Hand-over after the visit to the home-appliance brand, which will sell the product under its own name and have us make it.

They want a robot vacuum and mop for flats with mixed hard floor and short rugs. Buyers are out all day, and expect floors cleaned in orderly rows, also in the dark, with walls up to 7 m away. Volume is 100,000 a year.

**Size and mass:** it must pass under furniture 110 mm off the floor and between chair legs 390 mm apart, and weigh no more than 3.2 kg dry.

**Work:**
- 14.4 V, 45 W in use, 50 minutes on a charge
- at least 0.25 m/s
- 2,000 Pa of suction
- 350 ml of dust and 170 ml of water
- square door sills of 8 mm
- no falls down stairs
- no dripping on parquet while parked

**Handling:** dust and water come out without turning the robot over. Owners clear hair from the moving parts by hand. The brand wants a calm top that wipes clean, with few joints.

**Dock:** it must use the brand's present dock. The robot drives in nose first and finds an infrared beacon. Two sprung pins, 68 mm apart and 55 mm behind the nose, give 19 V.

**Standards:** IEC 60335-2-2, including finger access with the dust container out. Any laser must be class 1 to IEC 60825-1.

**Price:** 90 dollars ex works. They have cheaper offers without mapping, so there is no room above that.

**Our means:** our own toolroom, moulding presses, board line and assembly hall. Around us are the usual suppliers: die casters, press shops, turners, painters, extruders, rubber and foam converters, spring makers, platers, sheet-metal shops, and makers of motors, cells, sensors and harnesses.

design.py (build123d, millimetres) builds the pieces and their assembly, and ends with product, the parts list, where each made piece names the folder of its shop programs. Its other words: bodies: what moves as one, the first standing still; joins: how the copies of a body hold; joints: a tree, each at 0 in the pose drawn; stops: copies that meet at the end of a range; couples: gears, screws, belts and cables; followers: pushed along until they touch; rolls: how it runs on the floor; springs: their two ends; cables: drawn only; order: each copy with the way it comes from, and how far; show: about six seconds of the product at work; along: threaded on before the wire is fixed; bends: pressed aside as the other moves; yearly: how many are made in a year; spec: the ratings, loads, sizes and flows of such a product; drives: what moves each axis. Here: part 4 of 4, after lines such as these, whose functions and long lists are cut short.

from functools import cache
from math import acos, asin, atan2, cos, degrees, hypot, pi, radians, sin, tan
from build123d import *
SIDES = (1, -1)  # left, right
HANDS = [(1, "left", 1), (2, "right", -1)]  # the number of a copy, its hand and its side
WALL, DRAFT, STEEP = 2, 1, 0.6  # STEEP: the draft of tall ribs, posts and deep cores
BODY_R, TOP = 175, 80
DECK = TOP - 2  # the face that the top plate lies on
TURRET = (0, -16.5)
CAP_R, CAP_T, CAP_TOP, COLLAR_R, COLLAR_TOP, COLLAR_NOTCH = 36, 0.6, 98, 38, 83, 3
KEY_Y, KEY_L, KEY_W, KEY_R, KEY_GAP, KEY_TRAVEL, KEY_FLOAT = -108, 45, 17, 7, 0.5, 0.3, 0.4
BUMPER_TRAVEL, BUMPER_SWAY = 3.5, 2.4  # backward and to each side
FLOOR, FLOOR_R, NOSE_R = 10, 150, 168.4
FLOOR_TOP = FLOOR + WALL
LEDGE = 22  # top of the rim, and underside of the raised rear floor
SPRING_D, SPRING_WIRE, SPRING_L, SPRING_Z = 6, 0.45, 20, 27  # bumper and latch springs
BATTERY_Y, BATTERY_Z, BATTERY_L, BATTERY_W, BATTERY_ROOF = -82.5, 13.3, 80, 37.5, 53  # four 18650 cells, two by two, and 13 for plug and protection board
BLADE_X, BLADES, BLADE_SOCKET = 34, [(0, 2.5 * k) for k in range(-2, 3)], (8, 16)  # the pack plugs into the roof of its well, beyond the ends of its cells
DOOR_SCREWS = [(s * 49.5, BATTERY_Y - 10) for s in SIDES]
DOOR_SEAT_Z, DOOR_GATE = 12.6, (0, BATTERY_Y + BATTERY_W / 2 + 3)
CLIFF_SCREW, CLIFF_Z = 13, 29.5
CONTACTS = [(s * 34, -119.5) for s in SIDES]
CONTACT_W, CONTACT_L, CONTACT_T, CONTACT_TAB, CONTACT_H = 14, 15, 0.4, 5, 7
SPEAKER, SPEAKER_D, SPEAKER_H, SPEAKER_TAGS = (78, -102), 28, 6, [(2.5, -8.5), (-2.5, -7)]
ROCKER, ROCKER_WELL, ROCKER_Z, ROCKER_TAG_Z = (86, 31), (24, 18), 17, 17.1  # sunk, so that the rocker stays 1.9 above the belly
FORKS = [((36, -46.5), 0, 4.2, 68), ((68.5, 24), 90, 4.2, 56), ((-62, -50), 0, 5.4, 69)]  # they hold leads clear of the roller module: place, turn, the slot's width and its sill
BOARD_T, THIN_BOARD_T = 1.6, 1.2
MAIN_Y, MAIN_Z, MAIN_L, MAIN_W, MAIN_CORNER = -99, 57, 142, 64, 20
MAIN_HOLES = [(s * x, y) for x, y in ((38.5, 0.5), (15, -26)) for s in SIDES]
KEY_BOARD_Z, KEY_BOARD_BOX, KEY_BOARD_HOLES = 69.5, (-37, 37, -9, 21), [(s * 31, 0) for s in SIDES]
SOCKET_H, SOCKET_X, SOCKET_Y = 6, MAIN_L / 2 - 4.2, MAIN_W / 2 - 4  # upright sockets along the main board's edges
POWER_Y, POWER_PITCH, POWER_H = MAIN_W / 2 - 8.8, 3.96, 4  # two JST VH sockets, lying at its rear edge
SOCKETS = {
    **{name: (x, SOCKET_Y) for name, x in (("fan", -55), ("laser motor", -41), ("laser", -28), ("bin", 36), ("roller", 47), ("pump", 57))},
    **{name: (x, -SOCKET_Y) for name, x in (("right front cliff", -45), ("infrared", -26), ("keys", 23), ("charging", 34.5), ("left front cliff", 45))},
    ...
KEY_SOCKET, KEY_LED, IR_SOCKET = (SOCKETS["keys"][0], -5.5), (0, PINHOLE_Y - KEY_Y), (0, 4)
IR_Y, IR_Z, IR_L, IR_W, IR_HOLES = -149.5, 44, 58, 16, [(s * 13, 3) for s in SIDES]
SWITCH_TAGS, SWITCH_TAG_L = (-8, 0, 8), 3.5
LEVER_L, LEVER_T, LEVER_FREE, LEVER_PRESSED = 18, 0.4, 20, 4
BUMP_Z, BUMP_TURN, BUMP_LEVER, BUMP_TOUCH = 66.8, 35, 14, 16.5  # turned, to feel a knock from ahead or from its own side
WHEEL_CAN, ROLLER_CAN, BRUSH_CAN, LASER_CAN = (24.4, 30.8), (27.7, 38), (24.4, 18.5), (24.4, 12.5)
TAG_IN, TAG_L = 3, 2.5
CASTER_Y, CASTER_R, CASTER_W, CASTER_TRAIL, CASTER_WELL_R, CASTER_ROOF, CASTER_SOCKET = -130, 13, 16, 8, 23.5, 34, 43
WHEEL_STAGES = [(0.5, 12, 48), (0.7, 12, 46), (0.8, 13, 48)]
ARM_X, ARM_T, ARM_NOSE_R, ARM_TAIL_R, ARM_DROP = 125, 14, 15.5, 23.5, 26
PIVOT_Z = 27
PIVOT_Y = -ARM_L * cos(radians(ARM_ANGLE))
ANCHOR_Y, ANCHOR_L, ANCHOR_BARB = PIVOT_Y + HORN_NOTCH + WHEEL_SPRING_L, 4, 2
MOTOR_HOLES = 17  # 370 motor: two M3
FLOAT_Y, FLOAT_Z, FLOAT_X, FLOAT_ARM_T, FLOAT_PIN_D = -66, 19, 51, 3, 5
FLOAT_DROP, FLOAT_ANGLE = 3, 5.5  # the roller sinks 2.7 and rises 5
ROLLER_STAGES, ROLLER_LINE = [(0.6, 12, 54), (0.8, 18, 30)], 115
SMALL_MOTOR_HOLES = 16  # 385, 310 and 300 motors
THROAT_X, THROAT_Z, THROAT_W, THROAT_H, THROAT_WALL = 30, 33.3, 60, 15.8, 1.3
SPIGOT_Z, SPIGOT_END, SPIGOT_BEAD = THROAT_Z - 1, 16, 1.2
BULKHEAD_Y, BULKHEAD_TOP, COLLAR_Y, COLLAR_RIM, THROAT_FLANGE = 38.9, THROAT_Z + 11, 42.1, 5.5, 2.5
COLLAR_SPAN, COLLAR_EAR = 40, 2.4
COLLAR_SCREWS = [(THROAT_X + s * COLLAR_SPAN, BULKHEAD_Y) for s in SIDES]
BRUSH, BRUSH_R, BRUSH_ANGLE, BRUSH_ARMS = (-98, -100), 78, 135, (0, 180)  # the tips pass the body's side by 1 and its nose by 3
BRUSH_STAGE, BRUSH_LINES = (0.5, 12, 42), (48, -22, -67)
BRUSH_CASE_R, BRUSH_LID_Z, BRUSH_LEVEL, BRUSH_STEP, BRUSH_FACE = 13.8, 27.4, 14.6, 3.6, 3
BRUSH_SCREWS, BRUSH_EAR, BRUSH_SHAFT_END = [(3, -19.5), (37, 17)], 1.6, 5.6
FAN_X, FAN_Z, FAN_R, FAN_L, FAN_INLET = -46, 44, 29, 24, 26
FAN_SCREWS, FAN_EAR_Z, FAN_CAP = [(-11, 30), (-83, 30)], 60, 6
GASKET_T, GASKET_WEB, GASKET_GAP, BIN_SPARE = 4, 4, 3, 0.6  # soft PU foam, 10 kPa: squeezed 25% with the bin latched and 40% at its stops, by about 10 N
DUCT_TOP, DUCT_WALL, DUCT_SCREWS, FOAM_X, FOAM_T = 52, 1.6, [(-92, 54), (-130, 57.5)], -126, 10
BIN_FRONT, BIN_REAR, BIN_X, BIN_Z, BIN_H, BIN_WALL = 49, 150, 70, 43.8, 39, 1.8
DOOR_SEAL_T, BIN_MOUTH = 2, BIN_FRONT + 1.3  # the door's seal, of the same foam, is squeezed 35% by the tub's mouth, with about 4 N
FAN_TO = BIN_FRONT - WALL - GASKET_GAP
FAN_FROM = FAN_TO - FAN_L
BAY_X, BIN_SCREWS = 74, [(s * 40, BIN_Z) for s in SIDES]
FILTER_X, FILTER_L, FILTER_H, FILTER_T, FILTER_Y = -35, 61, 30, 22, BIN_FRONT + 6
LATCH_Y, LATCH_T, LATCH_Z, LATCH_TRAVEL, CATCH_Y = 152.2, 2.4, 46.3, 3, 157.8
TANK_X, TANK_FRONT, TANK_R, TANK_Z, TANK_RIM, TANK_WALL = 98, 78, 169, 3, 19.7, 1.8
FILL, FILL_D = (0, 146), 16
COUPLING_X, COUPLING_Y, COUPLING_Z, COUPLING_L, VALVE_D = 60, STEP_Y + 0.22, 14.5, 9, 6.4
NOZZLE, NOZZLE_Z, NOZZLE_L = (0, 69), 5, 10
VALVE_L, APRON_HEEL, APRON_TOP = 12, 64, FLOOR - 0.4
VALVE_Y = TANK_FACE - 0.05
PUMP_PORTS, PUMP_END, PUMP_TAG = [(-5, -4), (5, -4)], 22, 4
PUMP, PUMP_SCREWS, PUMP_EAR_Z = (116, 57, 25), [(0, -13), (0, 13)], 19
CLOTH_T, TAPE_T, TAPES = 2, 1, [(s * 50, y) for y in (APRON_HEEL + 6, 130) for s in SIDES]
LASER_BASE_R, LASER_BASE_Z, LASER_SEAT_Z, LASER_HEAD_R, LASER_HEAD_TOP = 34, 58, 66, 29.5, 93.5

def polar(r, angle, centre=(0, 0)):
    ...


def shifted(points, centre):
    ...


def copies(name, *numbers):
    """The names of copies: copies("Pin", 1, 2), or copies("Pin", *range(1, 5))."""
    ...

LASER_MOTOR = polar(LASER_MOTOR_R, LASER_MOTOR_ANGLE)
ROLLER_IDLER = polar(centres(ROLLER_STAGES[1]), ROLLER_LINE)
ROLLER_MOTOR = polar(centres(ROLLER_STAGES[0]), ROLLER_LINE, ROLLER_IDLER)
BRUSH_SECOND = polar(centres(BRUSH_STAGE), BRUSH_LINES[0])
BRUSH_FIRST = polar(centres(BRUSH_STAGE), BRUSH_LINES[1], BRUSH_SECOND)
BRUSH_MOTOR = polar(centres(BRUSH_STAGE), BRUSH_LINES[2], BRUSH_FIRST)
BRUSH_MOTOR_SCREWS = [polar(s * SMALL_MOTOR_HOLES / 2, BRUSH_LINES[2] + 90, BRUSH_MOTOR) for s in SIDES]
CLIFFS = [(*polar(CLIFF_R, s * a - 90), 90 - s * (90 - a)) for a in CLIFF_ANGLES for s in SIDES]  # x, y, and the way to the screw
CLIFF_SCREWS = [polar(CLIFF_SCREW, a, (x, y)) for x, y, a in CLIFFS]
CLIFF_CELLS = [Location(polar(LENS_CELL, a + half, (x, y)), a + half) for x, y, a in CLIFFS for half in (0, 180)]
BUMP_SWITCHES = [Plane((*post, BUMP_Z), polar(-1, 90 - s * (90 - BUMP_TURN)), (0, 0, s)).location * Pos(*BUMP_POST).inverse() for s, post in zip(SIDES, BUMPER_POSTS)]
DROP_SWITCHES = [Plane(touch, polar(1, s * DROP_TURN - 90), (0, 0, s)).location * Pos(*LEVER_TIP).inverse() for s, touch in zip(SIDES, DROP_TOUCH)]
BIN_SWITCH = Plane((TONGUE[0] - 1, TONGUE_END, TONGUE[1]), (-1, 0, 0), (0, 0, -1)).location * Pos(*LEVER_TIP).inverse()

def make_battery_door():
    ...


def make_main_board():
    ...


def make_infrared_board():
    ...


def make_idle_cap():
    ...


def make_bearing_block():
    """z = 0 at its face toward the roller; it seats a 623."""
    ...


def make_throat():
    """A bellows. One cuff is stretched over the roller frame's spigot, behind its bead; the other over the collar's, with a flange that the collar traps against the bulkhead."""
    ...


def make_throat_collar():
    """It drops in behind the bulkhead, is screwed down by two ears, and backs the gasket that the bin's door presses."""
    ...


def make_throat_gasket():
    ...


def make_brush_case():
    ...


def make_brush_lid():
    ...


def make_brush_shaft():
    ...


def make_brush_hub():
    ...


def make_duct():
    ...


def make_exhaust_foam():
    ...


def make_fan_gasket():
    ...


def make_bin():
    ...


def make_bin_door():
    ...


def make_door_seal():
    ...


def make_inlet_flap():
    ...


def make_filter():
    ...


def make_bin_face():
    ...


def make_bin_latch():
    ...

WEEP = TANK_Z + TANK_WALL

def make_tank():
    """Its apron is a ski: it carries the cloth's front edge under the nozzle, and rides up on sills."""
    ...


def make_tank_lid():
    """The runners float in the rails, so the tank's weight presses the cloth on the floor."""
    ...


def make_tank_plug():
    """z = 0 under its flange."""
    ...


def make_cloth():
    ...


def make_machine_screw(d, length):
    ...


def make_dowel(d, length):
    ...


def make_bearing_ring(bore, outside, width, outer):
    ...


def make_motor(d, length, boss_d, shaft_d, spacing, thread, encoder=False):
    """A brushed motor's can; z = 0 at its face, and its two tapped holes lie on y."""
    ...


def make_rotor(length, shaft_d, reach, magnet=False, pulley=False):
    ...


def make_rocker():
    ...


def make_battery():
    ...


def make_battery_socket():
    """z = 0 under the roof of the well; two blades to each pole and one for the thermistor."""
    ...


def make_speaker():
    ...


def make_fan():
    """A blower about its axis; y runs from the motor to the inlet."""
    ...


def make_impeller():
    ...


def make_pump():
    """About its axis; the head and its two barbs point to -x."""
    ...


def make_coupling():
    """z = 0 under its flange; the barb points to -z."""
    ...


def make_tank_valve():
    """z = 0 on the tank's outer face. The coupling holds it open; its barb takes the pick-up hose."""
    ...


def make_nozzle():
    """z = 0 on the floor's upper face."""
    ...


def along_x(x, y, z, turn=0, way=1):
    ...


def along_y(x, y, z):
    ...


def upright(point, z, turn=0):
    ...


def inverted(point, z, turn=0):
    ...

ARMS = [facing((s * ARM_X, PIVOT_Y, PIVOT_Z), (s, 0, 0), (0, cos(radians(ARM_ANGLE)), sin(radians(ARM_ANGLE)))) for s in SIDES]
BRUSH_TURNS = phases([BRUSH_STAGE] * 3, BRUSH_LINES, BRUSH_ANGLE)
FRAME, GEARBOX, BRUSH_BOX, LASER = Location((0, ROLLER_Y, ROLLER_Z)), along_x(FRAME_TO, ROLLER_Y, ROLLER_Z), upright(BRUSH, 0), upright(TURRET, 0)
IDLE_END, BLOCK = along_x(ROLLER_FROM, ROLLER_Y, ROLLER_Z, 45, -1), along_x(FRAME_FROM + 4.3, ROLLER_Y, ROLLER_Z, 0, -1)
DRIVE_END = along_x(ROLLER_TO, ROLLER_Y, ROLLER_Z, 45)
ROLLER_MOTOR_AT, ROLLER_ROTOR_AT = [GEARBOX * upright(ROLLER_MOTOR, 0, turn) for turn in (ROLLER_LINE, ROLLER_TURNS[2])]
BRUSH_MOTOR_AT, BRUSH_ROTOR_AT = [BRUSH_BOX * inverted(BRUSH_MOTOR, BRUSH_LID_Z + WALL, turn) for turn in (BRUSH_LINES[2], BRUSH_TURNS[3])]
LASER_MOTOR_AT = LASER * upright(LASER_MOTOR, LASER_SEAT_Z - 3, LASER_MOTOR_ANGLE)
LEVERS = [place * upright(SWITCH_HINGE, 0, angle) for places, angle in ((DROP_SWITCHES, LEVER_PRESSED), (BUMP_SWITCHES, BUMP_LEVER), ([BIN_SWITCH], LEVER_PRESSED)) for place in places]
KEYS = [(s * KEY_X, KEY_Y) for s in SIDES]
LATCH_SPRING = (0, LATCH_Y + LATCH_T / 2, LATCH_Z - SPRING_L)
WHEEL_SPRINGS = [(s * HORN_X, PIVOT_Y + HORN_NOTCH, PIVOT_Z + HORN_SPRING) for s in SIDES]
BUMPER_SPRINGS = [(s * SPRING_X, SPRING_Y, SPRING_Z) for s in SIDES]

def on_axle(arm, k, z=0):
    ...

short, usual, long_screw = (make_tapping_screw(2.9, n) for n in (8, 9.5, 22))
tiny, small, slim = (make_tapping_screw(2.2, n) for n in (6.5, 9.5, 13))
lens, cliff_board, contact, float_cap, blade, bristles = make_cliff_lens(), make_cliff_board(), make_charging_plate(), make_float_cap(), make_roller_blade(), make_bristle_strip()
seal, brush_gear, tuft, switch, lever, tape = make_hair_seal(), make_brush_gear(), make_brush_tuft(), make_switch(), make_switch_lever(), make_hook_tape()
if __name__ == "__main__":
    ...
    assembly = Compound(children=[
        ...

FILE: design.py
        IDLE_END * make_idle_cap(),  # Idle cap-1
        IDLE_END * Pos(0, 0, -3) * make_dowel(3, 12),  # Roller pin-1
        *[end * Pos(0, 0, 2) * seal for end in (DRIVE_END, IDLE_END)],  # Hair seal
        BLOCK * make_bearing_block(),  # Bearing block-1
        BLOCK * Pos(0, 0, 0.2) * make_bearing_ring(3, 10, 4, True),  # Idle bearing outer-1
        BLOCK * Pos(0, 0, 0.2) * make_bearing_ring(3, 10, 4, False),  # Idle bearing inner-1
        Location() * make_throat(),  # Throat-1
        Location() * make_throat_collar(),  # Throat collar-1
        *[upright(p, BULKHEAD_TOP + COLLAR_EAR) * usual for p in COLLAR_SCREWS],  # Collar screw
        Plane.XZ.offset(-FAN_TO - GASKET_T).location * make_throat_gasket(),  # Throat gasket-1
        BRUSH_BOX * make_brush_case(),  # Brush case-1
        BRUSH_BOX * make_brush_lid(),  # Brush lid-1
        *[BRUSH_BOX * upright(p, BRUSH_LID_Z + WALL) * usual for p in BRUSH_SCREWS],  # Brush case screw
        BRUSH_MOTOR_AT * make_motor(*BRUSH_CAN, 6.2, 2, SMALL_MOTOR_HOLES, 2),  # Brush motor-1
        BRUSH_ROTOR_AT * make_rotor(BRUSH_CAN[1], 2, 8.6),  # Brush rotor-1
        *[BRUSH_BOX * inverted(p, BRUSH_LID_Z) * make_machine_screw(2, 5) for p in BRUSH_MOTOR_SCREWS],  # Brush motor screw
        *[BRUSH_BOX * upright(p, FLOOR_TOP + 0.5) * make_dowel(2, 16) for p in (BRUSH_FIRST, BRUSH_SECOND)],  # Brush pin
        *[BRUSH_BOX * upright(p, BRUSH_LEVEL + k * BRUSH_STEP, BRUSH_TURNS[k]) * brush_gear for p, k in ((BRUSH_FIRST, 2), (BRUSH_SECOND, 1))],  # Brush gear
        upright(BRUSH, 0, BRUSH_ANGLE) * make_brush_shaft(),  # Brush shaft-1
        upright(BRUSH, 0, BRUSH_ANGLE) * make_brush_hub(),  # Brush hub-1
        *[upright(BRUSH, 0, BRUSH_ANGLE + a) * tuft for a in BRUSH_ARMS],  # Brush tuft
        Location((FAN_X, 0, FAN_Z)) * make_fan(),  # Fan-1
        Location((FAN_X, 0, FAN_Z)) * make_impeller(),  # Impeller-1
        along_y(FAN_X, FAN_TO, FAN_Z) * make_fan_gasket(),  # Fan gasket-1
        *[upright(p, FAN_EAR_Z + WALL) * usual for p in FAN_SCREWS],  # Fan screw
        Location() * make_duct(),  # Duct-1
        along_x(FOAM_X, DUCT_SCREWS[1][1], (FLOOR_TOP + DUCT_TOP - DUCT_WALL) / 2) * make_exhaust_foam(),  # Exhaust foam-1
        *[upright(p, DUCT_TOP) * usual for p in DUCT_SCREWS],  # Duct screw
        Location() * make_bin(),  # Bin-1
        Location() * make_bin_door(),  # Bin door-1
        Plane.XZ.offset(-BIN_FRONT - DOOR_SEAL_T).location * make_door_seal(),  # Door seal-1
        Plane.XZ.offset(-BIN_FRONT - 0.5).location * make_inlet_flap(),  # Inlet flap-1
        along_y(FILTER_X, FILTER_Y, BIN_Z) * make_filter(),  # Filter-1
        Location() * make_bin_face(),  # Bin face-1
        Location() * make_bin_latch(),  # Bin latch-1
        *[along_y(x, BIN_REAR - BIN_WALL, z) * Rot(180, 0, 0) * usual for x, z in BIN_SCREWS],  # Bin screw
        Location() * make_tank(),  # Tank-1
        Location() * make_tank_lid(),  # Tank lid-1
        upright(FILL, TANK_RIM) * make_tank_plug(),  # Tank plug-1
        along_y(COUPLING_X, VALVE_Y, COUPLING_Z) * make_tank_valve(),  # Tank valve-1
        *[upright(p, CLOTH_T) * tape for p in TAPES],  # Hook tape
        Location() * make_cloth(),  # Cloth-1
        along_y(COUPLING_X, COUPLING_Y, COUPLING_Z) * make_coupling(),  # Coupling-1
        upright(NOZZLE, FLOOR_TOP) * make_nozzle(),  # Nozzle-1
        Location(PUMP) * make_pump(),  # Pump-1
        *[upright(p, PUMP_EAR_Z + 1.6) * short for p in shifted(PUMP_SCREWS, PUMP)],  # Pump screw
        upright((0, BATTERY_Y), BATTERY_Z) * make_battery(),  # Battery-1
        upright((BLADE_X, BATTERY_Y), BATTERY_ROOF - WALL) * make_battery_socket(),  # Battery socket-1
        Location() * make_battery_door(),  # Battery door-1
        *[inverted(p, DOOR_SEAT_Z) * usual for p in DOOR_SCREWS],  # Door screw
        inverted(ROCKER, ROCKER_Z) * make_rocker(),  # Power switch-1
        upright(SPEAKER, FLOOR_TOP) * make_speaker(),  # Speaker-1
        *[upright(p, FLOOR) * contact for p in CONTACTS],  # Charging plate
        *[cell * lens for cell in CLIFF_CELLS],  # Cliff lens
        *[inverted(c, CLIFF_Z + THIN_BOARD_T, c[2]) * cliff_board for c in CLIFFS],  # Cliff board
        *[upright(p, CLIFF_Z + THIN_BOARD_T) * tiny for p in CLIFF_SCREWS],  # Cliff screw
        upright((0, MAIN_Y), MAIN_Z) * make_main_board(),  # Main board-1
        *[upright(p, MAIN_Z + BOARD_T) * tiny for p in shifted(MAIN_HOLES, (0, MAIN_Y))],  # Main board screw
        upright((0, IR_Y), IR_Z) * make_infrared_board(),  # Infrared board-1
        *[upright(p, IR_Z + BOARD_T) * short for p in shifted(IR_HOLES, (0, IR_Y))],  # Infrared board screw
    ])


# Harness

RED, BLACK, GREY, HOSE = "red plastic", "black plastic", "#b9bcc0 plastic", "clear"
FINE, THIN, MEDIUM, THICK, HOSE_D = 0.8, 1, 1.3, 2, 4  # 28 AWG for JST SH plugs; 26, 24 and 18 AWG
PLUG_Z, OVER = MAIN_Z + BOARD_T + SOCKET_H, 70  # the top of the main board's sockets, and the level at which leads cross it


def lead(d, finish, *corners, to="frame"):
    """A cable in straight runs from corner to corner, bent at 3.8 d; its far end is on the body named."""
    points = [Vector(c) for c in corners]
    ways = [(b - a).normalized() for a, b in zip(points, points[1:])]
    stations = [(points[0], ways[0])]
    for point, before, after in zip(points[1:], ways, ways[1:]):
        reach = 3.8 * d * tan(radians(before.get_angle(after)) / 2)
        stations += [(point - before * reach, before), (point + after * reach, after)]
    stations.append((points[-1], ways[-1]))
    bodies = ["frame"] * (len(stations) - 1) + [to]
    return {"d": d, "finish": finish, "through": [[body, [round(v, 2) for v in at], [round(v, 3) for v in way]] for body, (at, way) in zip(bodies, stations)]}


def crosswise(socket):
    """The sockets at the main board's ends lie along y, the others along x."""
    return abs(SOCKETS[socket][1]) < SOCKET_Y


def rise(socket, level=OVER, pin=0):
    """The first run of a lead, up from its socket on the main board; pin counts from the socket's middle, in mm."""
    x, y = SOCKETS[socket]
    x, y = (x, y + pin) if crosswise(socket) else (x + pin, y)
    return (x, MAIN_Y + y, PLUG_Z), (x, MAIN_Y + y, level)


def pair(d, socket, level, ends, route, to="frame"):
    """A red and a black lead side by side; route(k, end) gives the corners between, k being 1 or -1."""
    return [lead(d, finish, *rise(socket, level, k), *route(k, end), end, to=to) for k, finish, end in zip(SIDES, (RED, BLACK), map(Vector, ends))]

def ribbon(d, cores, socket, *corners, level=OVER, to="frame"):
    """A flat cable from a socket of the main board, core by core: red, black, and grey for the rest."""
    row = Vector(0, d, 0) if crosswise(socket) else Vector(d, 0, 0)
    finishes = [RED, BLACK] + [GREY] * (cores - 2)
    return [lead(d, finish, *[Vector(c) + row * (k - (cores - 1) / 2) for c in (*rise(socket, level), *corners)], to=to) for k, finish in enumerate(finishes)]


def loop(start, end, bottom):
    """A hanging loop: the slack that lets the upper shell be lifted to reach its plugs."""
    return start, (*start[:2], bottom), (*end[:2], bottom), end


def motor_tags(place, can):
    return [(place * Pos(0, s * (can[0] / 2 - TAG_IN), -can[1] - TAG_L + 0.5)).position for s in SIDES]


def switch_tags(place, out=0):
    """The common and the normally open tag, or points so far out from them."""
    return [(place * Pos(u, -SWITCH_TAG_L - out, 0)).position for u in SWITCH_TAGS[:2]]


def bump_route(place, s):
    def route(k, end):
        turn = switch_tags(place, 9.5)[0] if k > 0 else switch_tags(place, 17)[1]
        return [*loop((s * (101 - k), -115 + k, OVER + 1.5), (s * 91, turn.Y, end.Z), 39 + k), turn]
    return route


def side_leads(n, hand, s):
    cliff_z, encoder = CLIFF_Z + THIN_BOARD_T + 2.9, (s * (ARM_X - WHEEL_CAN[1] - 2.6), PIVOT_Y, PIVOT_Z + 10)
    (front_x, front_y, _), (side_x, side_y, _) = CLIFFS[n - 1], CLIFFS[n + 1]
    return [
        *ribbon(THIN, 6, f"{hand} wheel", (s * 85.5, MAIN_Y + SOCKETS[f"{hand} wheel"][1], OVER), (s * 85.5, *encoder[1:]), encoder, to=f"{hand} arm"),
        *pair(THIN, f"{hand} drop", OVER, switch_tags(DROP_SWITCHES[n - 1]), lambda k, end: [(s * (70 - k), -61 + k, OVER), switch_tags(DROP_SWITCHES[n - 1], 9)[k < 0]]),
        *pair(THIN, f"{hand} bump", OVER + 1.5, switch_tags(BUMP_SWITCHES[n - 1]), bump_route(BUMP_SWITCHES[n - 1], s)),
        *ribbon(FINE, 4, f"{hand} side cliff", (side_x, side_y, OVER), (side_x, side_y, cliff_z)),
        *ribbon(FINE, 4, f"{hand} front cliff", (s * 46, -147, OVER), (front_x, front_y, 45), (front_x, front_y, cliff_z)),
    ]


def power_pin(socket, k):
    """Where a lead leaves a VH socket; k counts pitches from its middle."""
    return Vector(SOCKETS[socket][0] + k * POWER_PITCH, MAIN_Y + MAIN_W / 2, MAIN_Z + BOARD_T + POWER_H)


def battery_lead(finish, k):
    """From the blade socket, under the main board and round its rear edge."""
    pin, x, y, z = power_pin("battery", -k), BLADE_X + k * THICK, -57 + k * THICK, BATTERY_ROOF + 1.4
    return lead(THICK, finish, pin, (pin.X, y, pin.Z), (x, y, z), (x, BATTERY_Y + BLADE_SOCKET[1] / 2, z))


def through_forks(aside, over):
    """The way round the roller motor, so far aside of the forks' middle and over their sills."""
    ((x, y), _, _, high), ((far_x, far_y), _, _, low) = FORKS[:2]
    return [(x + aside, y - 8.5, high + over), (x + aside, -1 - aside / 2, high + over), (far_x - 12 + aside / 2, far_y - aside, low + over), (far_x + 11, far_y - aside, low + over)]


def switch_lead(finish, k):
    pin, tag = power_pin("power switch", k / 2), Vector(ROCKER[0] + k * 3.5, ROCKER[1], ROCKER_Z + ROCKER_TAG_Z)
    return lead(THICK, finish, pin, pin + (0, 6, 0), *through_forks(k * THICK / 2, THICK / 2 + 0.1), tag + (0, 0, 7), tag)


PLATE_TABS = [(x, y - (CONTACT_L - CONTACT_T) / 2, FLOOR + CONTACT_H) for x, y in CONTACTS]
KEY_PLUG = (KEY_SOCKET[0], KEY_Y + KEY_SOCKET[1] - 2.8, KEY_BOARD_Z + BOARD_T + 1.5)
IR_PLUG = (IR_SOCKET[0], IR_Y + IR_SOCKET[1], IR_Z + BOARD_T + SOCKET_H)
PUMP_IN, PUMP_OUT = [Vector(PUMP) + (-PUMP_END, y, z) for y, z in PUMP_PORTS]
NOZZLE_IN = Vector(NOZZLE[0] + NOZZLE_L, NOZZLE[1], FLOOR_TOP + NOZZLE_Z)
PICK_UP = Vector(COUPLING_X, VALVE_Y + VALVE_L, COUPLING_Z)
LASER_PLUG = Vector(*polar(LASER_BASE_R, 258, TURRET), LASER_BASE_Z + 2.5)
FAN_FORK, FAN_LEVEL = FORKS[2][0], FORKS[2][3] + MEDIUM / 2 + 0.1

# Rails. 14.4 V, 3.2 A in use and 7 A at peak: the pack, on two blades a pole, through JST VH plugs (10 A), a slow 8 A fuse, the power switch and a latch.
# The power key or the dock sets the latch, and the controller lets it go. 5 V, 3 A: TPS5430. 3.3 V, 0.8 A: AMS1117.
# Charging: the dock's 19 V comes through the two plates to a CN3704, which gives the pack 0.6 A, then 16.8 V, and watches its thermistor, all without the controller.
# Wheels: a DRV8871 each, limited to 1.1 A; one flat cable of six takes the motor and its Hall encoder, which a timer of the STM32 counts.
# Roller (cut off at 2 A) and side brush (at 0.25 A, with a resettable fuse): low-side MOSFETs on 14.4 V, each sensed on a shunt. Pump and laser motor: MOSFETs on 5 V. Each has a red and a black lead.
# Fan: its own driver, 2 A; a flat cable of four takes supply, PWM and tacho. Laser scanner: switched 5 V and a UART to the Linux module, flat cable of three. Speaker: PAM8302, two leads.
# Cliff boards (flat, four) and infrared board (flat, six): 3.3 V and ADC inputs. Keys (flat, five), bump and drop switches (two leads each): pulled-up inputs.
# Plugs: no two sockets of different jobs take the same one.
# Stop: the power switch cuts every drive from the pack; the roller motor's supply runs through the bin's switch, which opens when the bin is drawn; a key, a drop switch or a cliff makes the controller turn the drivers off.
CABLES = [
    *[battery_lead(finish, k) for finish, k in ((BLACK, 1), (GREY, 0), (RED, -1))],
    *[switch_lead(RED, k) for k in SIDES],
    *pair(THIN, "charging", OVER, PLATE_TABS, lambda k, end: [(28.2 + k * 0.8, -135, OVER), (28.2 + k * 0.8, -135, 48.5), *[(-26, -133, 48.5)] * (k < 0), (end.X, end.Y, 30)]),
    *[cable for hand in HANDS for cable in side_leads(*hand)],
    *pair(MEDIUM, "roller", OVER, motor_tags(ROLLER_MOTOR_AT, ROLLER_CAN), lambda k, end: [(end.X + 1 + k, -63, OVER), (end.X, -57 - 2 * k, end.Z)], "roller frame"),
    *pair(MEDIUM, "bin", OVER + 2.5, switch_tags(BIN_SWITCH),
          lambda k, end: [(FORKS[0][0][0] + k, 16 + 0.8 * k, OVER + 2.5), (FORKS[0][0][0] + k, 16 + 0.8 * k, end.Z), (end.X, 16 + 0.8 * k, end.Z)]),
    *pair(THIN, "side brush", OVER - 1, motor_tags(BRUSH_MOTOR_AT, BRUSH_CAN)[::-1], lambda k, end: [(-86, -103 + k, OVER - 1), (-86, end.Y, end.Z)]),
    *pair(THIN, "laser motor", OVER, motor_tags(LASER_MOTOR_AT, LASER_CAN), lambda k, end: loop((-48 + k, -58, OVER), (end.X, end.Y, 40), 32)[:3]),
    *pair(THIN, "pump", OVER + 2.5, [Vector(PUMP) + (PUMP_END + TAG_L, -k * PUMP_TAG, 0) for k in SIDES],
          lambda k, end: [*through_forks(k * THIN / 2, THICK + 0.8), (100, 46 - k, 55), (148, end.Y, 45), (148, end.Y, end.Z)]),
    *pair(FINE, "speaker", OVER - 1, [(*p, FLOOR_TOP + SPEAKER_H) for p in shifted(SPEAKER_TAGS[::-1], SPEAKER)], lambda k, end: [(end.X, -103 + k, OVER - 1), (end.X, end.Y, 30)]),
    *ribbon(MEDIUM, 4, "fan", (FAN_FORK[0], -58, FAN_LEVEL), (FAN_FORK[0], -20, FAN_LEVEL), (FAN_X, 2, FAN_Z + 10), (FAN_X, FAN_FROM - FAN_CAP, FAN_Z + 10), level=FAN_LEVEL),
    *ribbon(THIN, 3, "laser", *loop((-12, -60, OVER), (LASER_PLUG.X, -53.7, LASER_PLUG.Z), 24), LASER_PLUG),
    *ribbon(FINE, 5, "keys", *loop((KEY_PLUG[0], -134.8, OVER - 1), (KEY_PLUG[0], -142.6, KEY_PLUG[2]), 52.5), KEY_PLUG, level=OVER - 1),
    *ribbon(THIN, 6, "infrared", (*IR_PLUG[:2], OVER), IR_PLUG),
    # Water: the tank's floor, valve, coupling, pump, nozzle, cloth
    lead(HOSE_D, HOSE, PICK_UP, PICK_UP + (0, 8, 0), (COUPLING_X, 125, WEEP + HOSE_D / 2 + 0.1), (COUPLING_X, 135, WEEP + HOSE_D / 2 + 0.1)),
    lead(HOSE_D, HOSE, (COUPLING_X, COUPLING_Y - COUPLING_L, COUPLING_Z), (COUPLING_X, PUMP_IN.Y - 0.5, COUPLING_Z), PUMP_IN - (6, 0, 0), PUMP_IN),
    lead(HOSE_D, HOSE, PUMP_OUT, PUMP_OUT - (50, 0, 0), NOZZLE_IN + (12, 0, 0), NOZZLE_IN),
]


# The product

GLOSS, MATTE, INNER, GEAR, STEEL = "#0c0e11 plastic", "#262b31 plastic", "#1b1c1e plastic", "#ecebe4 plastic", "zinc steel"
X, Y, Z = (1, 0, 0), (0, 1, 0), (0, 0, 1)
LEFT, RIGHT, FRONT, BEHIND, ABOVE, BELOW = X, (-1, 0, 0), (0, -1, 0), Y, Z, (0, 0, -1)


def made(material, finish, *names, **more):
    return {name: {"folder": name.lower().replace(" ", "_"), "material": material, "finish": finish, **more} for name in names}


def bought(what, *names, **more):
    return {name: {"bought": what, **more} for name in names}


def motor(what, can, rotor, grams, spacing, thread, pitch):
    tapped = [{"male": False, "d": thread, "pitch": pitch, "from": [0, s * spacing / 2, 0], "to": [0, s * spacing / 2, -3.5]} for s in SIDES]
    return bought(what, can, finish=STEEL, material="steel", grams=grams, threads=tapped) | bought(what, rotor, finish=STEEL, material="steel", grams=0.6)


def several(name, count, first=1):
    return copies(name, *range(first, first + count))


def hinge(name, on, at, axis, **more):
    return {"name": name, "type": "hinge", "on": on, "moves": name, "at": list(at), "axis": list(axis), **more}


def slide(name, on, at, axis, travel, start=0, **more):
    return {"name": name, "type": "slide", "on": on, "moves": name, "at": list(at), "axis": list(axis), "range": [start, travel], **more}


def put(names, way=None, travel=30, **more):
    return {"put": [names] if isinstance(names, str) else names, **({"from": list(way), "travel": travel} if way else {}), **more}


def group(name, *steps):
    return {"group": name, "steps": list(steps)}


def train(stages, joints, gears):
    """The couples of a gear train; joints and gears are listed from the output back to the motor."""
    return [{"follows": joints[k + 1], "drive": joints[k], "ratio": -large / small, "between": [gears[k + 1], gears[k]]} for k, (_, small, large) in enumerate(stages[::-1])]


def arm_name(hand):
    return f"{hand.capitalize()} arm-1"


def housing_name(hand):
    return f"{hand.capitalize()} housing-1"


def wheel_module_steps(n, hand, s):
    out, inward = (s, 0, 0), (-s, 0, 0)
    one = lambda name: f"{name}-{n}"
    return [
        group(f"{hand} wheel", put(one("Wheel hub")), put(one("Tyre"), inward)),  # the tyre is moulded on in place
        group(f"{hand} drive", put(arm_name(hand)), put([one("Wheel bearing outer"), one("Wheel bearing inner")], out), put([one("Wheel motor"), one("Wheel rotor")], inward, 45),
              put(several("Wheel motor screw", 2, 2 * n - 1), out), put(one("Motor pinion"), out), put(several("Gear pin", 2, 2 * n - 1), out),
              put(one("First gear"), out), put(one("Output gear"), out, 40), put(one("Second gear"), out), put(one("Arm cover"), out),
              put(several("Arm screw", 3, 3 * n - 2), out), put(one("Trunnion"), out), put(f"@{hand} wheel", inward), put(one("Hub screw"), inward)),
        put(f"@{hand} drive", ABOVE, 80), put(housing_name(hand), ABOVE, 60), put(several("Housing screw", 3, 3 * n - 2), ABOVE, 60),
        put([one("Microswitch"), one("Switch lever")], ABOVE), put(several("Switch screw", 2, 2 * n - 1), ABOVE), put(one("Wheel spring"), out),
    ]


product = {
    "name": "Robot vacuum and mop",
    "yearly": 100000,
    "pieces": {
        **made("ABS", GLOSS, "Upper shell", "Bumper", "Bumper strip", "Bin face"),
        **made("PC-ABS", GLOSS, "Turret guard"),
        **made("ABS", MATTE, "Top plate", "Key"),
        **made("ABS", INNER, "Chassis", "Battery door", "Left housing", "Right housing", "Roller frame", "Roller guard", "Throat collar", "Duct", "Wheel hub", "Roller core"),
        **made("ABS", "clear", "Bin", "Bin door", "Tank", "Tank lid"),
        **made("PC", "#16110f plastic", "Window"),
        **made("PC", "clear", "Cliff lens"),
        **made("PA6-GF30", INNER, "Left arm", "Right arm", "Arm cover", "Gear case", "Gear cover", "Float cap"),
        **made("PA6", INNER, "Caster fork", "Brush hub"),
        **made("PA6", GEAR, "Motor pinion", "Second gear", "Roller pinion", "Roller gear", "Brush shaft"),
        **made("acetal (POM)", GEAR, "First gear", "Output gear", "Roller idler", "Brush gear", "Caster wheel"),
        **made("acetal (POM)", "#55595e plastic", "Drive cap", "Idle cap", "Bearing block", "Bin latch", "Brush case", "Brush lid"),
        **made("TPE", "#2e2f31 rubber", "Tyre", "Roller blade"),
        **made("rubber EPDM", "black rubber", "Throat", "Inlet flap", "Scraper"),
        **made("silicone", "#6d7074 rubber", "Tank plug"),
        **made("foam", "black foam", "Fan gasket", "Throat gasket", "Door seal", "Exhaust foam"),
        **made("felt", "grey felt", "Hair seal"),
        **made("fabric", "#7d8794 fabric", "Cloth"),
        **made("aluminium 5052-H32", "#4a525c anodised aluminium", "Turret cap"),
        **made("stainless steel 304", "stainless steel", "Charging plate"),
        **made("cold-heading steel C10C", STEEL, "Caster stem"),
        **made("spring steel", "spring steel", "Wheel spring", "Return spring"),
        **made("FR4", "green", "Main board", "Key board", "Infrared board", "Cliff board"),
        **bought("TAPPING 2.9x8", "Plate screw", "Key board screw", "Pump screw", "Infrared board screw"),
        **bought("TAPPING 2.9x9.5", "Shell screw", "Housing screw", "Laser screw", "Bumper screw", "Hub screw", "Float screw", "Collar screw", "Gear cover screw", "Brush case screw", "Fan screw", "Duct screw", "Bin screw", "Door screw"),
        **bought("TAPPING 2.9x22", "Gear case screw"),
        **bought("TAPPING 2.2x6.5", "Cliff screw", "Main board screw"),
        **bought("TAPPING 2.2x9.5", "Guard screw", "Arm screw"),
        **bought("TAPPING 2.2x13", "Switch screw"),
        **bought("ISO7045 M3x5", "Wheel motor screw"),  # all motor screws come with a locking patch
        **bought("ISO7045 M2.5x5", "Roller motor screw"),
        **bought("ISO7045 M2x5", "Brush motor screw"),
        **bought("ISO7045 M2x6", "Laser motor screw"),
        **bought("steel pin 4 x 12, knurled at one end", "Trunnion", finish=STEEL, material="steel", grams=1.2),
        **bought("steel pin 3 x 24, knurled at one end", "Caster axle", finish=STEEL, material="steel", grams=1.3),
        **bought("ISO2338 3x12", "Roller pin"),
        **bought("ISO2338 2.5x14", "Gear pin"),
        **bought("ISO2338 2x16", "Brush pin"),
        **bought("DIN6799 3.2", "Caster clip"),
        **bought("BEARING 688", "Wheel bearing outer", "Wheel bearing inner"),
        **bought("BEARING 6801", "Drive bearing outer", "Drive bearing inner"),
        **bought("BEARING 623", "Idle bearing outer", "Idle bearing inner"),
        **motor("DC motor 370, 12 V 3 W, 4600 rpm, D shaft, with Hall encoder", "Wheel motor", "Wheel rotor", 62, MOTOR_HOLES, 3, 0.5),
        **motor("DC motor 385, 14.4 V 10 W, 9000 rpm, D shaft", "Roller motor", "Roller rotor", 72, SMALL_MOTOR_HOLES, 2.5, 0.45),
        **motor("DC motor 310, 12 V 1 W, 7700 rpm, D shaft", "Brush motor", "Brush rotor", 28, SMALL_MOTOR_HOLES, 2, 0.4),
        **motor("DC motor 300 with pulley, 5 V 0.3 W, 2300 rpm", "Laser motor", "Laser rotor", 21, SMALL_MOTOR_HOLES, 2, 0.4),
        **bought("laser distance scanner, 360 degrees, 8 m, 5 V 1 W", "Laser base", "Laser head", finish="#08090a plastic", material="ABS", grams=70),
        **bought("round belt 1.5 x 195", "Laser belt", finish="black rubber", material="rubber", grams=0.5),
        **bought("brushless fan motor with blower, inlet guard and driver, 14.4 V 28 W, 2200 Pa", "Fan", finish=INNER, material="ABS", grams=120),
        **bought("brushless fan motor with blower, inlet guard and driver, 14.4 V 28 W, 2200 Pa", "Impeller", finish=GEAR, material="ABS", grams=25),
        **bought("peristaltic pump 5 V 0.6 W, 5 ml a minute", "Pump", finish=GEAR, material="ABS", grams=28),
        **bought("lithium-ion pack 4S 18650, 14.4 V 3200 mAh, in a keyed case with protection board, thermistor, blade plug and pull ribbon", "Battery", finish="#2f74c8 plastic", material="PVC", grams=205),
        **bought("battery blade socket, 5 pins at 2.5, snap-in, with leads", "Battery socket", finish="black plastic", material="PA6", grams=1.5),
        **bought("microswitch KW12 with lever", "Microswitch", finish="black plastic", material="PA6", grams=2),
        **bought("microswitch KW12 with lever", "Switch lever", finish="stainless steel", material="stainless steel", grams=0.2),
        **bought("tact switch 6 x 6 x 6.5, 1.6 N", "Key switch", "Key stem", finish="black plastic", material="PA6", grams=0.15),
        **bought("SWITCH rocker", "Power switch"),
        **bought("speaker 28 mm, 8 ohm 1 W", "Speaker", finish="blackened steel", material="steel", grams=7),
        **bought("pleated filter E11 with mesh and foam edge, 61 x 30 x 22", "Filter", finish="white paper", material="card", grams=10),
        **bought("nylon strip brush, 158 long", "Bristle strip", finish="#b8322a plastic", material="PA6", grams=3),
        **bought("nylon bristle tuft, 68 long", "Brush tuft", finish="black plastic", material="PA6", grams=0.2),
        **bought("self-closing tank valve, push to open, for hose 2 x 4", "Tank valve", finish="#6d7074 rubber", material="silicone", grams=0.3),
        **bought("barbed bulkhead coupling for hose 2 x 4", "Coupling", finish=GEAR, material="PP", grams=0.3),
        **bought("barbed drip elbow with check valve, for hose 2 x 4", "Nozzle", finish=GEAR, material="PP", grams=0.5),
        **bought("self-adhesive hook-and-loop tape 80 x 12", "Hook tape", finish="black fabric", material="fabric", grams=0.4),
    },
    "bodies": {
        "frame": ["Chassis-1"],
        **{name: members for n, hand, _ in HANDS for name, members in {
            f"{hand} arm": [arm_name(hand), f"Arm cover-{n}", f"Trunnion-{n}", f"Wheel motor-{n}", f"Wheel bearing outer-{n}", *several("Arm screw", 3, 3 * n - 2), *several("Wheel motor screw", 2, 2 * n - 1), *several("Gear pin", 2, 2 * n - 1)],
            f"{hand} wheel": [f"{name}-{n}" for name in ("Wheel hub", "Tyre", "Output gear", "Wheel bearing inner", "Hub screw")],
            f"{hand} second gear": [f"Second gear-{n}"],
            f"{hand} first gear": [f"First gear-{n}"],
            f"{hand} rotor": [f"Wheel rotor-{n}", f"Motor pinion-{n}"],
            f"{hand} drop lever": [f"Switch lever-{n}"],
            f"{hand} bump lever": [f"Switch lever-{n + 2}"],
            f"{hand} key": [f"Key-{n}", f"Key stem-{n}"],
        }.items()},
        "caster": ["Caster fork-1", "Caster stem-1", "Caster clip-1", "Caster axle-1"],
        "caster wheel": ["Caster wheel-1"],
        "roller frame": ["Roller frame-1", "Roller guard-1", "Scraper-1", "Gear case-1", "Gear cover-1", "Gear cover screw-1", "Roller motor-1", "Gear pin-5", "Drive bearing outer-1", "Bearing block-1", "Idle bearing outer-1",
                         *several("Gear case screw", 2), *several("Roller motor screw", 2)],
        "roller": ["Roller core-1", "Drive cap-1", "Idle cap-1", "Roller pin-1", "Roller gear-1", "Drive bearing inner-1", "Idle bearing inner-1", *several("Roller blade", 2), *several("Bristle strip", 2), *several("Hair seal", 2)],
        "roller idler": ["Roller idler-1"],
        "roller rotor": ["Roller rotor-1", "Roller pinion-1"],
        "side brush": ["Brush shaft-1", "Brush hub-1", *several("Brush tuft", 2)],
        "brush second gear": ["Brush gear-2"],
        "brush first gear": ["Brush gear-1"],
        "brush rotor": ["Brush rotor-1", "Motor pinion-3"],
        "fan": ["Impeller-1"],
        "laser head": ["Laser head-1"],
        "laser rotor": ["Laser rotor-1"],
        "bumper": ["Bumper-1", "Window-1", "Bumper strip-1", *several("Bumper screw", 4)],
        "bin": ["Bin-1", "Bin door-1", "Door seal-1", "Inlet flap-1", "Filter-1", "Bin face-1", *several("Bin screw", 2)],
        "bin latch": ["Bin latch-1"],
        "bin lever": ["Switch lever-5"],
    },
    "joins": [
        *[join for n, hand, _ in HANDS for join in (
            [f"Wheel bearing outer-{n}", arm_name(hand), "press"], [f"Wheel bearing inner-{n}", f"Output gear-{n}", "press"], [f"Trunnion-{n}", f"Arm cover-{n}", "press"],
            [f"Gear pin-{2 * n - 1}", arm_name(hand), "press"], [f"Gear pin-{2 * n}", arm_name(hand), "press"], [f"Motor pinion-{n}", f"Wheel rotor-{n}", "press"],
            [f"Tyre-{n}", f"Wheel hub-{n}", "overmould"], [f"Key-{n}", f"Key stem-{n}", "press"], [f"Key switch-{n}", "Key board-1", "solder"],
            [f"Charging plate-{n}", "Chassis-1", "press"], [f"Brush pin-{n}", "Brush case-1", "press"], [f"Hook tape-{n}", "Tank-1", "glue"], [f"Hook tape-{n + 2}", "Tank-1", "glue"])],
        *[[tape, "Cloth-1", "sew"] for tape in several("Hook tape", 4)],  # the hooks grip the cloth's pile, and it peels off for washing
        ["Turret cap-1", "Turret guard-1", "glue"], ["Window-1", "Bumper-1", "glue"],
        ["Caster stem-1", "Caster fork-1", "press"], ["Caster axle-1", "Caster fork-1", "snap"], ["Caster clip-1", "Caster stem-1", "snap"],
        ["Roller guard-1", "Roller frame-1", "snap"], ["Scraper-1", "Roller guard-1", "glue"], ["Gear pin-5", "Gear case-1", "press"], ["Roller pinion-1", "Roller rotor-1", "press"],
        ["Drive bearing outer-1", "Gear case-1", "press"], ["Drive bearing inner-1", "Roller gear-1", "press"], ["Idle bearing outer-1", "Bearing block-1", "press"], ["Idle bearing inner-1", "Roller pin-1", "press"],
        ["Drive cap-1", "Roller core-1", "press"], ["Idle cap-1", "Roller core-1", "press"], ["Roller pin-1", "Idle cap-1", "press"], ["Hair seal-1", "Drive cap-1", "press"], ["Hair seal-2", "Idle cap-1", "press"],
        ["Throat-1", "Throat collar-1", "press"], ["Throat gasket-1", "Throat collar-1", "glue"],
        ["Motor pinion-3", "Brush rotor-1", "press"], ["Brush hub-1", "Brush shaft-1", "snap"], *[[tuft, "Brush hub-1", "glue"] for tuft in several("Brush tuft", 2)],
        ["Fan gasket-1", "Fan-1", "glue"], ["Exhaust foam-1", "Duct-1", "glue"],
        ["Bin door-1", "Bin-1", "snap"], ["Door seal-1", "Bin door-1", "glue"], ["Inlet flap-1", "Bin door-1", "glue"], ["Filter-1", "Bin door-1", "press"],
        ["Tank lid-1", "Tank-1", "weld"],
        ["Tank plug-1", "Tank lid-1", "press"], ["Tank valve-1", "Tank-1", "press"],
        ["Tank-1", "Chassis-1", "snap"],  # with its two tabs pinched, the tank slides out backward in its rails
        ["Coupling-1", "Chassis-1", "snap"], ["Nozzle-1", "Chassis-1", "snap"], ["Battery socket-1", "Chassis-1", "snap"], ["Speaker-1", "Chassis-1", "glue"], ["Power switch-1", "Chassis-1", "snap"],
    ],
    "joints": [
        *[joint for (n, hand, s), arm in zip(HANDS, ARMS) for joint in (
            hinge(f"{hand} arm", "frame", arm.position, X, range=[-ARM_DROP, 0], lifted=True),
            *[hinge(f"{hand} {name}", f"{hand} arm", on_axle(arm, k, z).position, X) for name, k, z in (("wheel", 3, -6), ("second gear", 2, 8), ("first gear", 1, 8), ("rotor", 0, 0))],
            hinge(f"{hand} drop lever", "frame", LEVERS[n - 1].position, (0, 0, s), range=[1 - LEVER_PRESSED, LEVER_FREE - LEVER_PRESSED]),
            hinge(f"{hand} bump lever", "frame", LEVERS[n + 1].position, (0, 0, s), range=[1 - BUMP_LEVER, LEVER_FREE - BUMP_LEVER]),
            slide(f"{hand} key", "frame", (*KEYS[n - 1], DECK), BELOW, KEY_TRAVEL, holds_by=[f"Key stem-{n}", f"Key switch-{n}"]))],
        hinge("caster", "frame", (0, CASTER_Y, CASTER_ROOF), Z),
        hinge("caster wheel", "caster", (0, CASTER_Y + CASTER_TRAIL, CASTER_R), X),
        hinge("roller frame", "frame", (0, FLOAT_Y, FLOAT_Z), X, range=[-FLOAT_DROP, FLOAT_ANGLE], lifted=True),
        *[hinge(name, "roller frame", (GEARBOX * upright(p, 0)).position, X) for name, p in (("roller", (0, 0)), ("roller idler", ROLLER_IDLER), ("roller rotor", ROLLER_MOTOR))],
        *[hinge(name, "frame", (BRUSH_BOX * upright(p, 20)).position, Z) for name, p in (("side brush", (0, 0)), ("brush second gear", BRUSH_SECOND), ("brush first gear", BRUSH_FIRST), ("brush rotor", BRUSH_MOTOR))],
        hinge("fan", "frame", (FAN_X, FAN_FROM, FAN_Z), Y),
        hinge("bin lever", "frame", LEVERS[4].position, BELOW, range=[1 - LEVER_PRESSED, LEVER_FREE - LEVER_PRESSED]),
        hinge("laser head", "frame", (*TURRET, LASER_SEAT_Z), Z),
        hinge("laser rotor", "frame", (LASER * upright(LASER_MOTOR, LASER_SEAT_Z)).position, Z),
        slide("bumper", "frame", (0, -100, LEDGE), Y, BUMPER_TRAVEL),  # it also sways 2.4 to each side, up the flanks of its V slots
        slide("bin latch", "bin", (0, LATCH_Y, LATCH_Z), BELOW, LATCH_TRAVEL),
        slide("bin", "frame", (0, BIN_FRONT, BIN_Z), Y, 135, -BIN_SPARE, comes_out=True, after={"bin latch": LATCH_TRAVEL}),
    ],
    "stops": [
        *[stop for n, hand, _ in HANDS for stop in (
            *[{"joint": f"{hand} arm", "at": at, "between": [arm_name(hand), housing_name(hand)]} for at in (-ARM_DROP, 0)],
            *[{"joint": f"{hand} key", "at": at, "between": [f"Key stem-{n}", f"Key switch-{n}"]} for at in (0, KEY_TRAVEL)])],
        {"joint": "roller frame", "at": -FLOAT_DROP, "between": ["Roller frame-1", "Chassis-1"]},
        {"joint": "roller frame", "at": FLOAT_ANGLE, "between": ["Roller frame-1", "Float cap-1"]},
        *[{"joint": "bumper", "at": at, "between": ["Bumper strip-1", "Chassis-1"]} for at in (0, BUMPER_TRAVEL)],
        *[{"joint": "bin latch", "at": at, "between": ["Bin latch-1", "Bin face-1"]} for at in (0, LATCH_TRAVEL)],
        {"joint": "bin", "at": -BIN_SPARE, "between": ["Bin door-1", "Chassis-1"]},
    ],
    "couples": [
        *[couple for n, hand, _ in HANDS for couple in train(WHEEL_STAGES, [f"{hand} {name}" for name in ("wheel", "second gear", "first gear", "rotor")], [f"{name}-{n}" for name in ("Output gear", "Second gear", "First gear", "Motor pinion")])],
        *train(ROLLER_STAGES, ["roller", "roller idler", "roller rotor"], ["Roller gear-1", "Roller idler-1", "Roller pinion-1"]),
        *train([BRUSH_STAGE] * 3, ["side brush", "brush second gear", "brush first gear", "brush rotor"], ["Brush shaft-1", "Brush gear-2", "Brush gear-1", "Motor pinion-3"]),
        {"follows": "laser rotor", "drive": "laser head", "between": ["Laser rotor-1", "Laser head-1"], "belt": "Laser belt-1"},
    ],
    "followers": [follower for n, hand, _ in HANDS for follower in (
        {"joint": f"{hand} drop lever", "between": [f"Switch lever-{n}", arm_name(hand)], "toward": 1},
        {"joint": f"{hand} bump lever", "between": [f"Switch lever-{n + 2}", "Bumper-1"], "toward": 1})] + [{"joint": "bin lever", "between": ["Switch lever-5", "Bin door-1"], "toward": 1}],
    "springs": [
        *[{"copy": f"Wheel spring-{n}", "from": [f"{hand} arm", p], "to": ["frame", (p[0], ANCHOR_Y, p[2])]} for (n, hand, _), p in zip(HANDS, WHEEL_SPRINGS)],
        *[{"copy": f"Return spring-{n}", "from": ["bumper", p], "to": ["frame", (p[0], p[1] + SPRING_L, p[2])]} for n, p in enumerate(BUMPER_SPRINGS, 1)],
        {"copy": "Return spring-3", "from": ["bin", LATCH_SPRING], "to": ["bin latch", (*LATCH_SPRING[:2], LATCH_Z)]},
    ],
    "bends": [["Throat-1", "Roller frame-1"]],  # the bellows follows the frame's spigot, which its cuff grips behind the bead
    "drives": [
        *[{"joint": f"{hand} wheel", "by": [f"Wheel motor-{n}", f"Wheel rotor-{n}"], "rated": 0.2, "peak": 0.7, "speed": 480} for n, hand, _ in HANDS],
        {"joint": "roller", "by": ["Roller motor-1", "Roller rotor-1"], "rated": 0.05, "peak": 0.16, "speed": 7200},
        {"joint": "side brush", "by": ["Brush motor-1", "Brush rotor-1"], "rated": 0.03, "peak": 0.1, "speed": 1080},
        {"joint": "fan", "by": ["Fan-1", "Impeller-1"], "rated": 0.011, "peak": 0.02, "speed": 96000},
        {"joint": "laser head", "by": ["Laser motor-1", "Laser rotor-1"], "rated": 0.004, "peak": 0.012, "speed": 1800},
    ],
    "rolls": {"along": FRONT, "wheels": [["left wheel", "Tyre-1"], ["right wheel", "Tyre-2"], ["caster wheel", "Caster wheel-1"]]},
    "cables": CABLES,
    "order": [
        put("Chassis-1"),
        group("caster wheel", put("Caster wheel-1"), put("Caster axle-1", LEFT, 40)),
        group("caster", put("Caster fork-1"), put("Caster stem-1", BELOW), put("@caster wheel", BELOW)),
        put("@caster", BELOW, 50), put("Caster clip-1", RIGHT, 8),
        put(several("Charging plate", 2), BELOW), put("Power switch-1", BELOW), put("Battery socket-1", BELOW, 50), put("Coupling-1", BEHIND, 110), put(["Nozzle-1", "Speaker-1", *several("Cliff lens", 8)], ABOVE, 60),
        put(several("Cliff board", 4), ABOVE, 60), put(several("Cliff screw", 4), ABOVE, 60),
        *[step for hand in HANDS for step in wheel_module_steps(*hand)],
        group("roller", put("Roller core-1"), put(several("Roller blade", 2) + several("Bristle strip", 2), LEFT, 170), put("Drive cap-1", LEFT), put("Idle cap-1", RIGHT), put("Roller pin-1", RIGHT),
              put("Hair seal-1", LEFT), put("Hair seal-2", RIGHT), put(["Idle bearing outer-1", "Idle bearing inner-1"], RIGHT), put("Bearing block-1", RIGHT)),
        group("roller gearbox", put("Gear case-1"), put(["Drive bearing outer-1", "Drive bearing inner-1"], LEFT), put(["Roller motor-1", "Roller rotor-1"], RIGHT), put(several("Roller motor screw", 2), LEFT),
              put("Roller pinion-1", LEFT), put("Gear pin-5", LEFT), put("Roller gear-1", LEFT), put("Roller idler-1", LEFT), put("Gear cover-1", LEFT), put("Gear cover screw-1", LEFT)),
        # For cleaning, the guard pulls off and the roller tilts out of its socket, with the gearbox in place
        group("roller module", put("Roller frame-1"), put("@roller", BELOW, 45), put("@roller gearbox", LEFT, 50), put(several("Gear case screw", 2), LEFT),
              put("Throat-1", BEHIND), put("Throat collar-1", BEHIND), put("Throat gasket-1", BEHIND)),
        put("@roller module", ABOVE, 80), put(several("Float cap", 2), ABOVE, 60), put(several("Float screw", 2) + several("Collar screw", 2), ABOVE, 60),
        group("brush lid", put("Brush lid-1"), put(["Brush motor-1", "Brush rotor-1"], ABOVE), put(several("Brush motor screw", 2), BELOW), put("Motor pinion-3", BELOW)),
        group("brush drive", put("Brush case-1"), put(several("Brush pin", 2), ABOVE), put("Brush shaft-1", ABOVE), put("Brush gear-2", ABOVE), put("Brush gear-1", ABOVE), put("@brush lid", ABOVE)),
        put("@brush drive", ABOVE, 70), put(several("Brush case screw", 2), ABOVE, 60),
        group("fan", put(["Fan-1", "Impeller-1"]), put("Fan gasket-1", BEHIND)),
        group("exhaust", put("Duct-1"), put("Exhaust foam-1", BELOW, 35), put("@fan", LEFT, 20)),
        put("@exhaust", ABOVE, 70), put(several("Duct screw", 2) + several("Fan screw", 2), ABOVE, 40),
        put("Pump-1", ABOVE, 60), put(several("Pump screw", 2), ABOVE, 60),
        put(["Main board-1", "Infrared board-1"], ABOVE, 40), put(several("Main board screw", 4) + several("Infrared board screw", 2), ABOVE, 40),
        put("Bumper strip-1", BELOW, 60), put(several("Return spring", 2), ABOVE, 50),
        group("bin face", put("Bin face-1"), put("Bin latch-1", FRONT), put("Return spring-3", FRONT)),
        group("bin door", put("Bin door-1"), put(["Door seal-1", "Inlet flap-1", "Filter-1"], BEHIND)),
        group("bin", put("Bin-1"), put("@bin face", BEHIND), put(several("Bin screw", 2), FRONT, 120), put("@bin door", FRONT)),
        put("@bin", BEHIND, 135),  # listed here with its latch at rest; in the hall it follows the shell, whose free switch lever would land on its tongue
        group("scanner", put(["Laser base-1", "Laser head-1"]), put(["Laser motor-1", "Laser rotor-1"], path=[[0, 0, -15]]), put(several("Laser motor screw", 2), ABOVE), put("Laser belt-1", in_place="wound")),  # the belt is stretched over both wheels
        group("keys", put("Key board-1"), *[step for n in (1, 2) for step in (put([f"Key switch-{n}", f"Key stem-{n}"], ABOVE), put(f"Key-{n}", ABOVE))]),
        group("top", put("Upper shell-1"), put("Turret guard-1", ABOVE), put(several("Guard screw", 5), BELOW), put("Turret cap-1", ABOVE), put("Top plate-1", ABOVE), put(several("Plate screw", 6), BELOW),
              put("@scanner", BELOW, 80), put(several("Laser screw", 4), BELOW), put("@keys", BELOW), put(several("Key board screw", 2), BELOW),
              *[put([f"Microswitch-{n}", f"Switch lever-{n}"], BELOW) for n in (3, 4, 5)], put(several("Switch screw", 6, 5), BELOW)),
        put("@top", ABOVE, 70), put(several("Shell screw", 8), BELOW, 70),
        group("bumper", put("Bumper-1"), put("Window-1", BEHIND)),
        put("@bumper", FRONT, 190), put(several("Bumper screw", 4), BELOW, 60),
        put("Battery-1", BELOW, 50), put("Battery door-1", BELOW), put(several("Door screw", 2), BELOW),
        group("guard", put("Roller guard-1"), put("Scraper-1", BELOW)), put("@guard", BELOW),
        group("side brush", put("Brush hub-1"), put(several("Brush tuft", 2), BELOW)), put("@side brush", BELOW),
        group("tank", put("Tank-1"), put("Tank valve-1", FRONT), put("Tank lid-1", ABOVE), put("Tank plug-1", ABOVE), put(several("Hook tape", 4), BELOW), put("Cloth-1", BELOW)),
        put("@tank", BEHIND, 120),
    ],
    "show": [
        {"move": {"left key": KEY_TRAVEL}, "seconds": 0.3},
        {"move": {"left key": 0, "laser head": 360, "fan": 720}, "seconds": 0.7},
        {"move": {"roll": 400, "laser head": 2160, "side brush": 1080, "roller": 2160, "fan": 4320}, "seconds": 3, "steady": True},
        {"move": {"bumper": BUMPER_TRAVEL, "laser head": 2340, "side brush": 1200, "roller": 2400, "fan": 4680}, "seconds": 0.3},
        {"move": {"roll": 200, "bumper": 0, "laser head": 3240, "side brush": 1800, "roller": 3600, "fan": 6480}, "seconds": 1.5},
    ],
    "spec": {
        "size": [2 * BODY_R, 348, CAP_TOP], "volts": 14.4, "watts": 45,
        "grams": 2700,
        "flows": [
            # One stream: between these two stretches the suction lifts the bin's flap and draws through the filter; after them it passes the foam and the slots
            {"of": "air", "in": [THROAT_X, SPIGOT_END - 8, THROAT_Z], "out": [THROAT_X, FAN_TO, THROAT_Z], "bore": 10},
            {"of": "air", "in": [FAN_X, FILTER_Y - 3, FAN_Z], "out": [FOAM_X + FOAM_T + 8, DUCT_SCREWS[1][1], 30], "bore": 6},
            {"of": "water", "in": [COUPLING_X, TANK_FRONT + 20, TANK_Z + 6], "out": [COUPLING_X, COUPLING_Y - COUPLING_L + 1, COUPLING_Z], "bore": 1},
        ],
    },
}
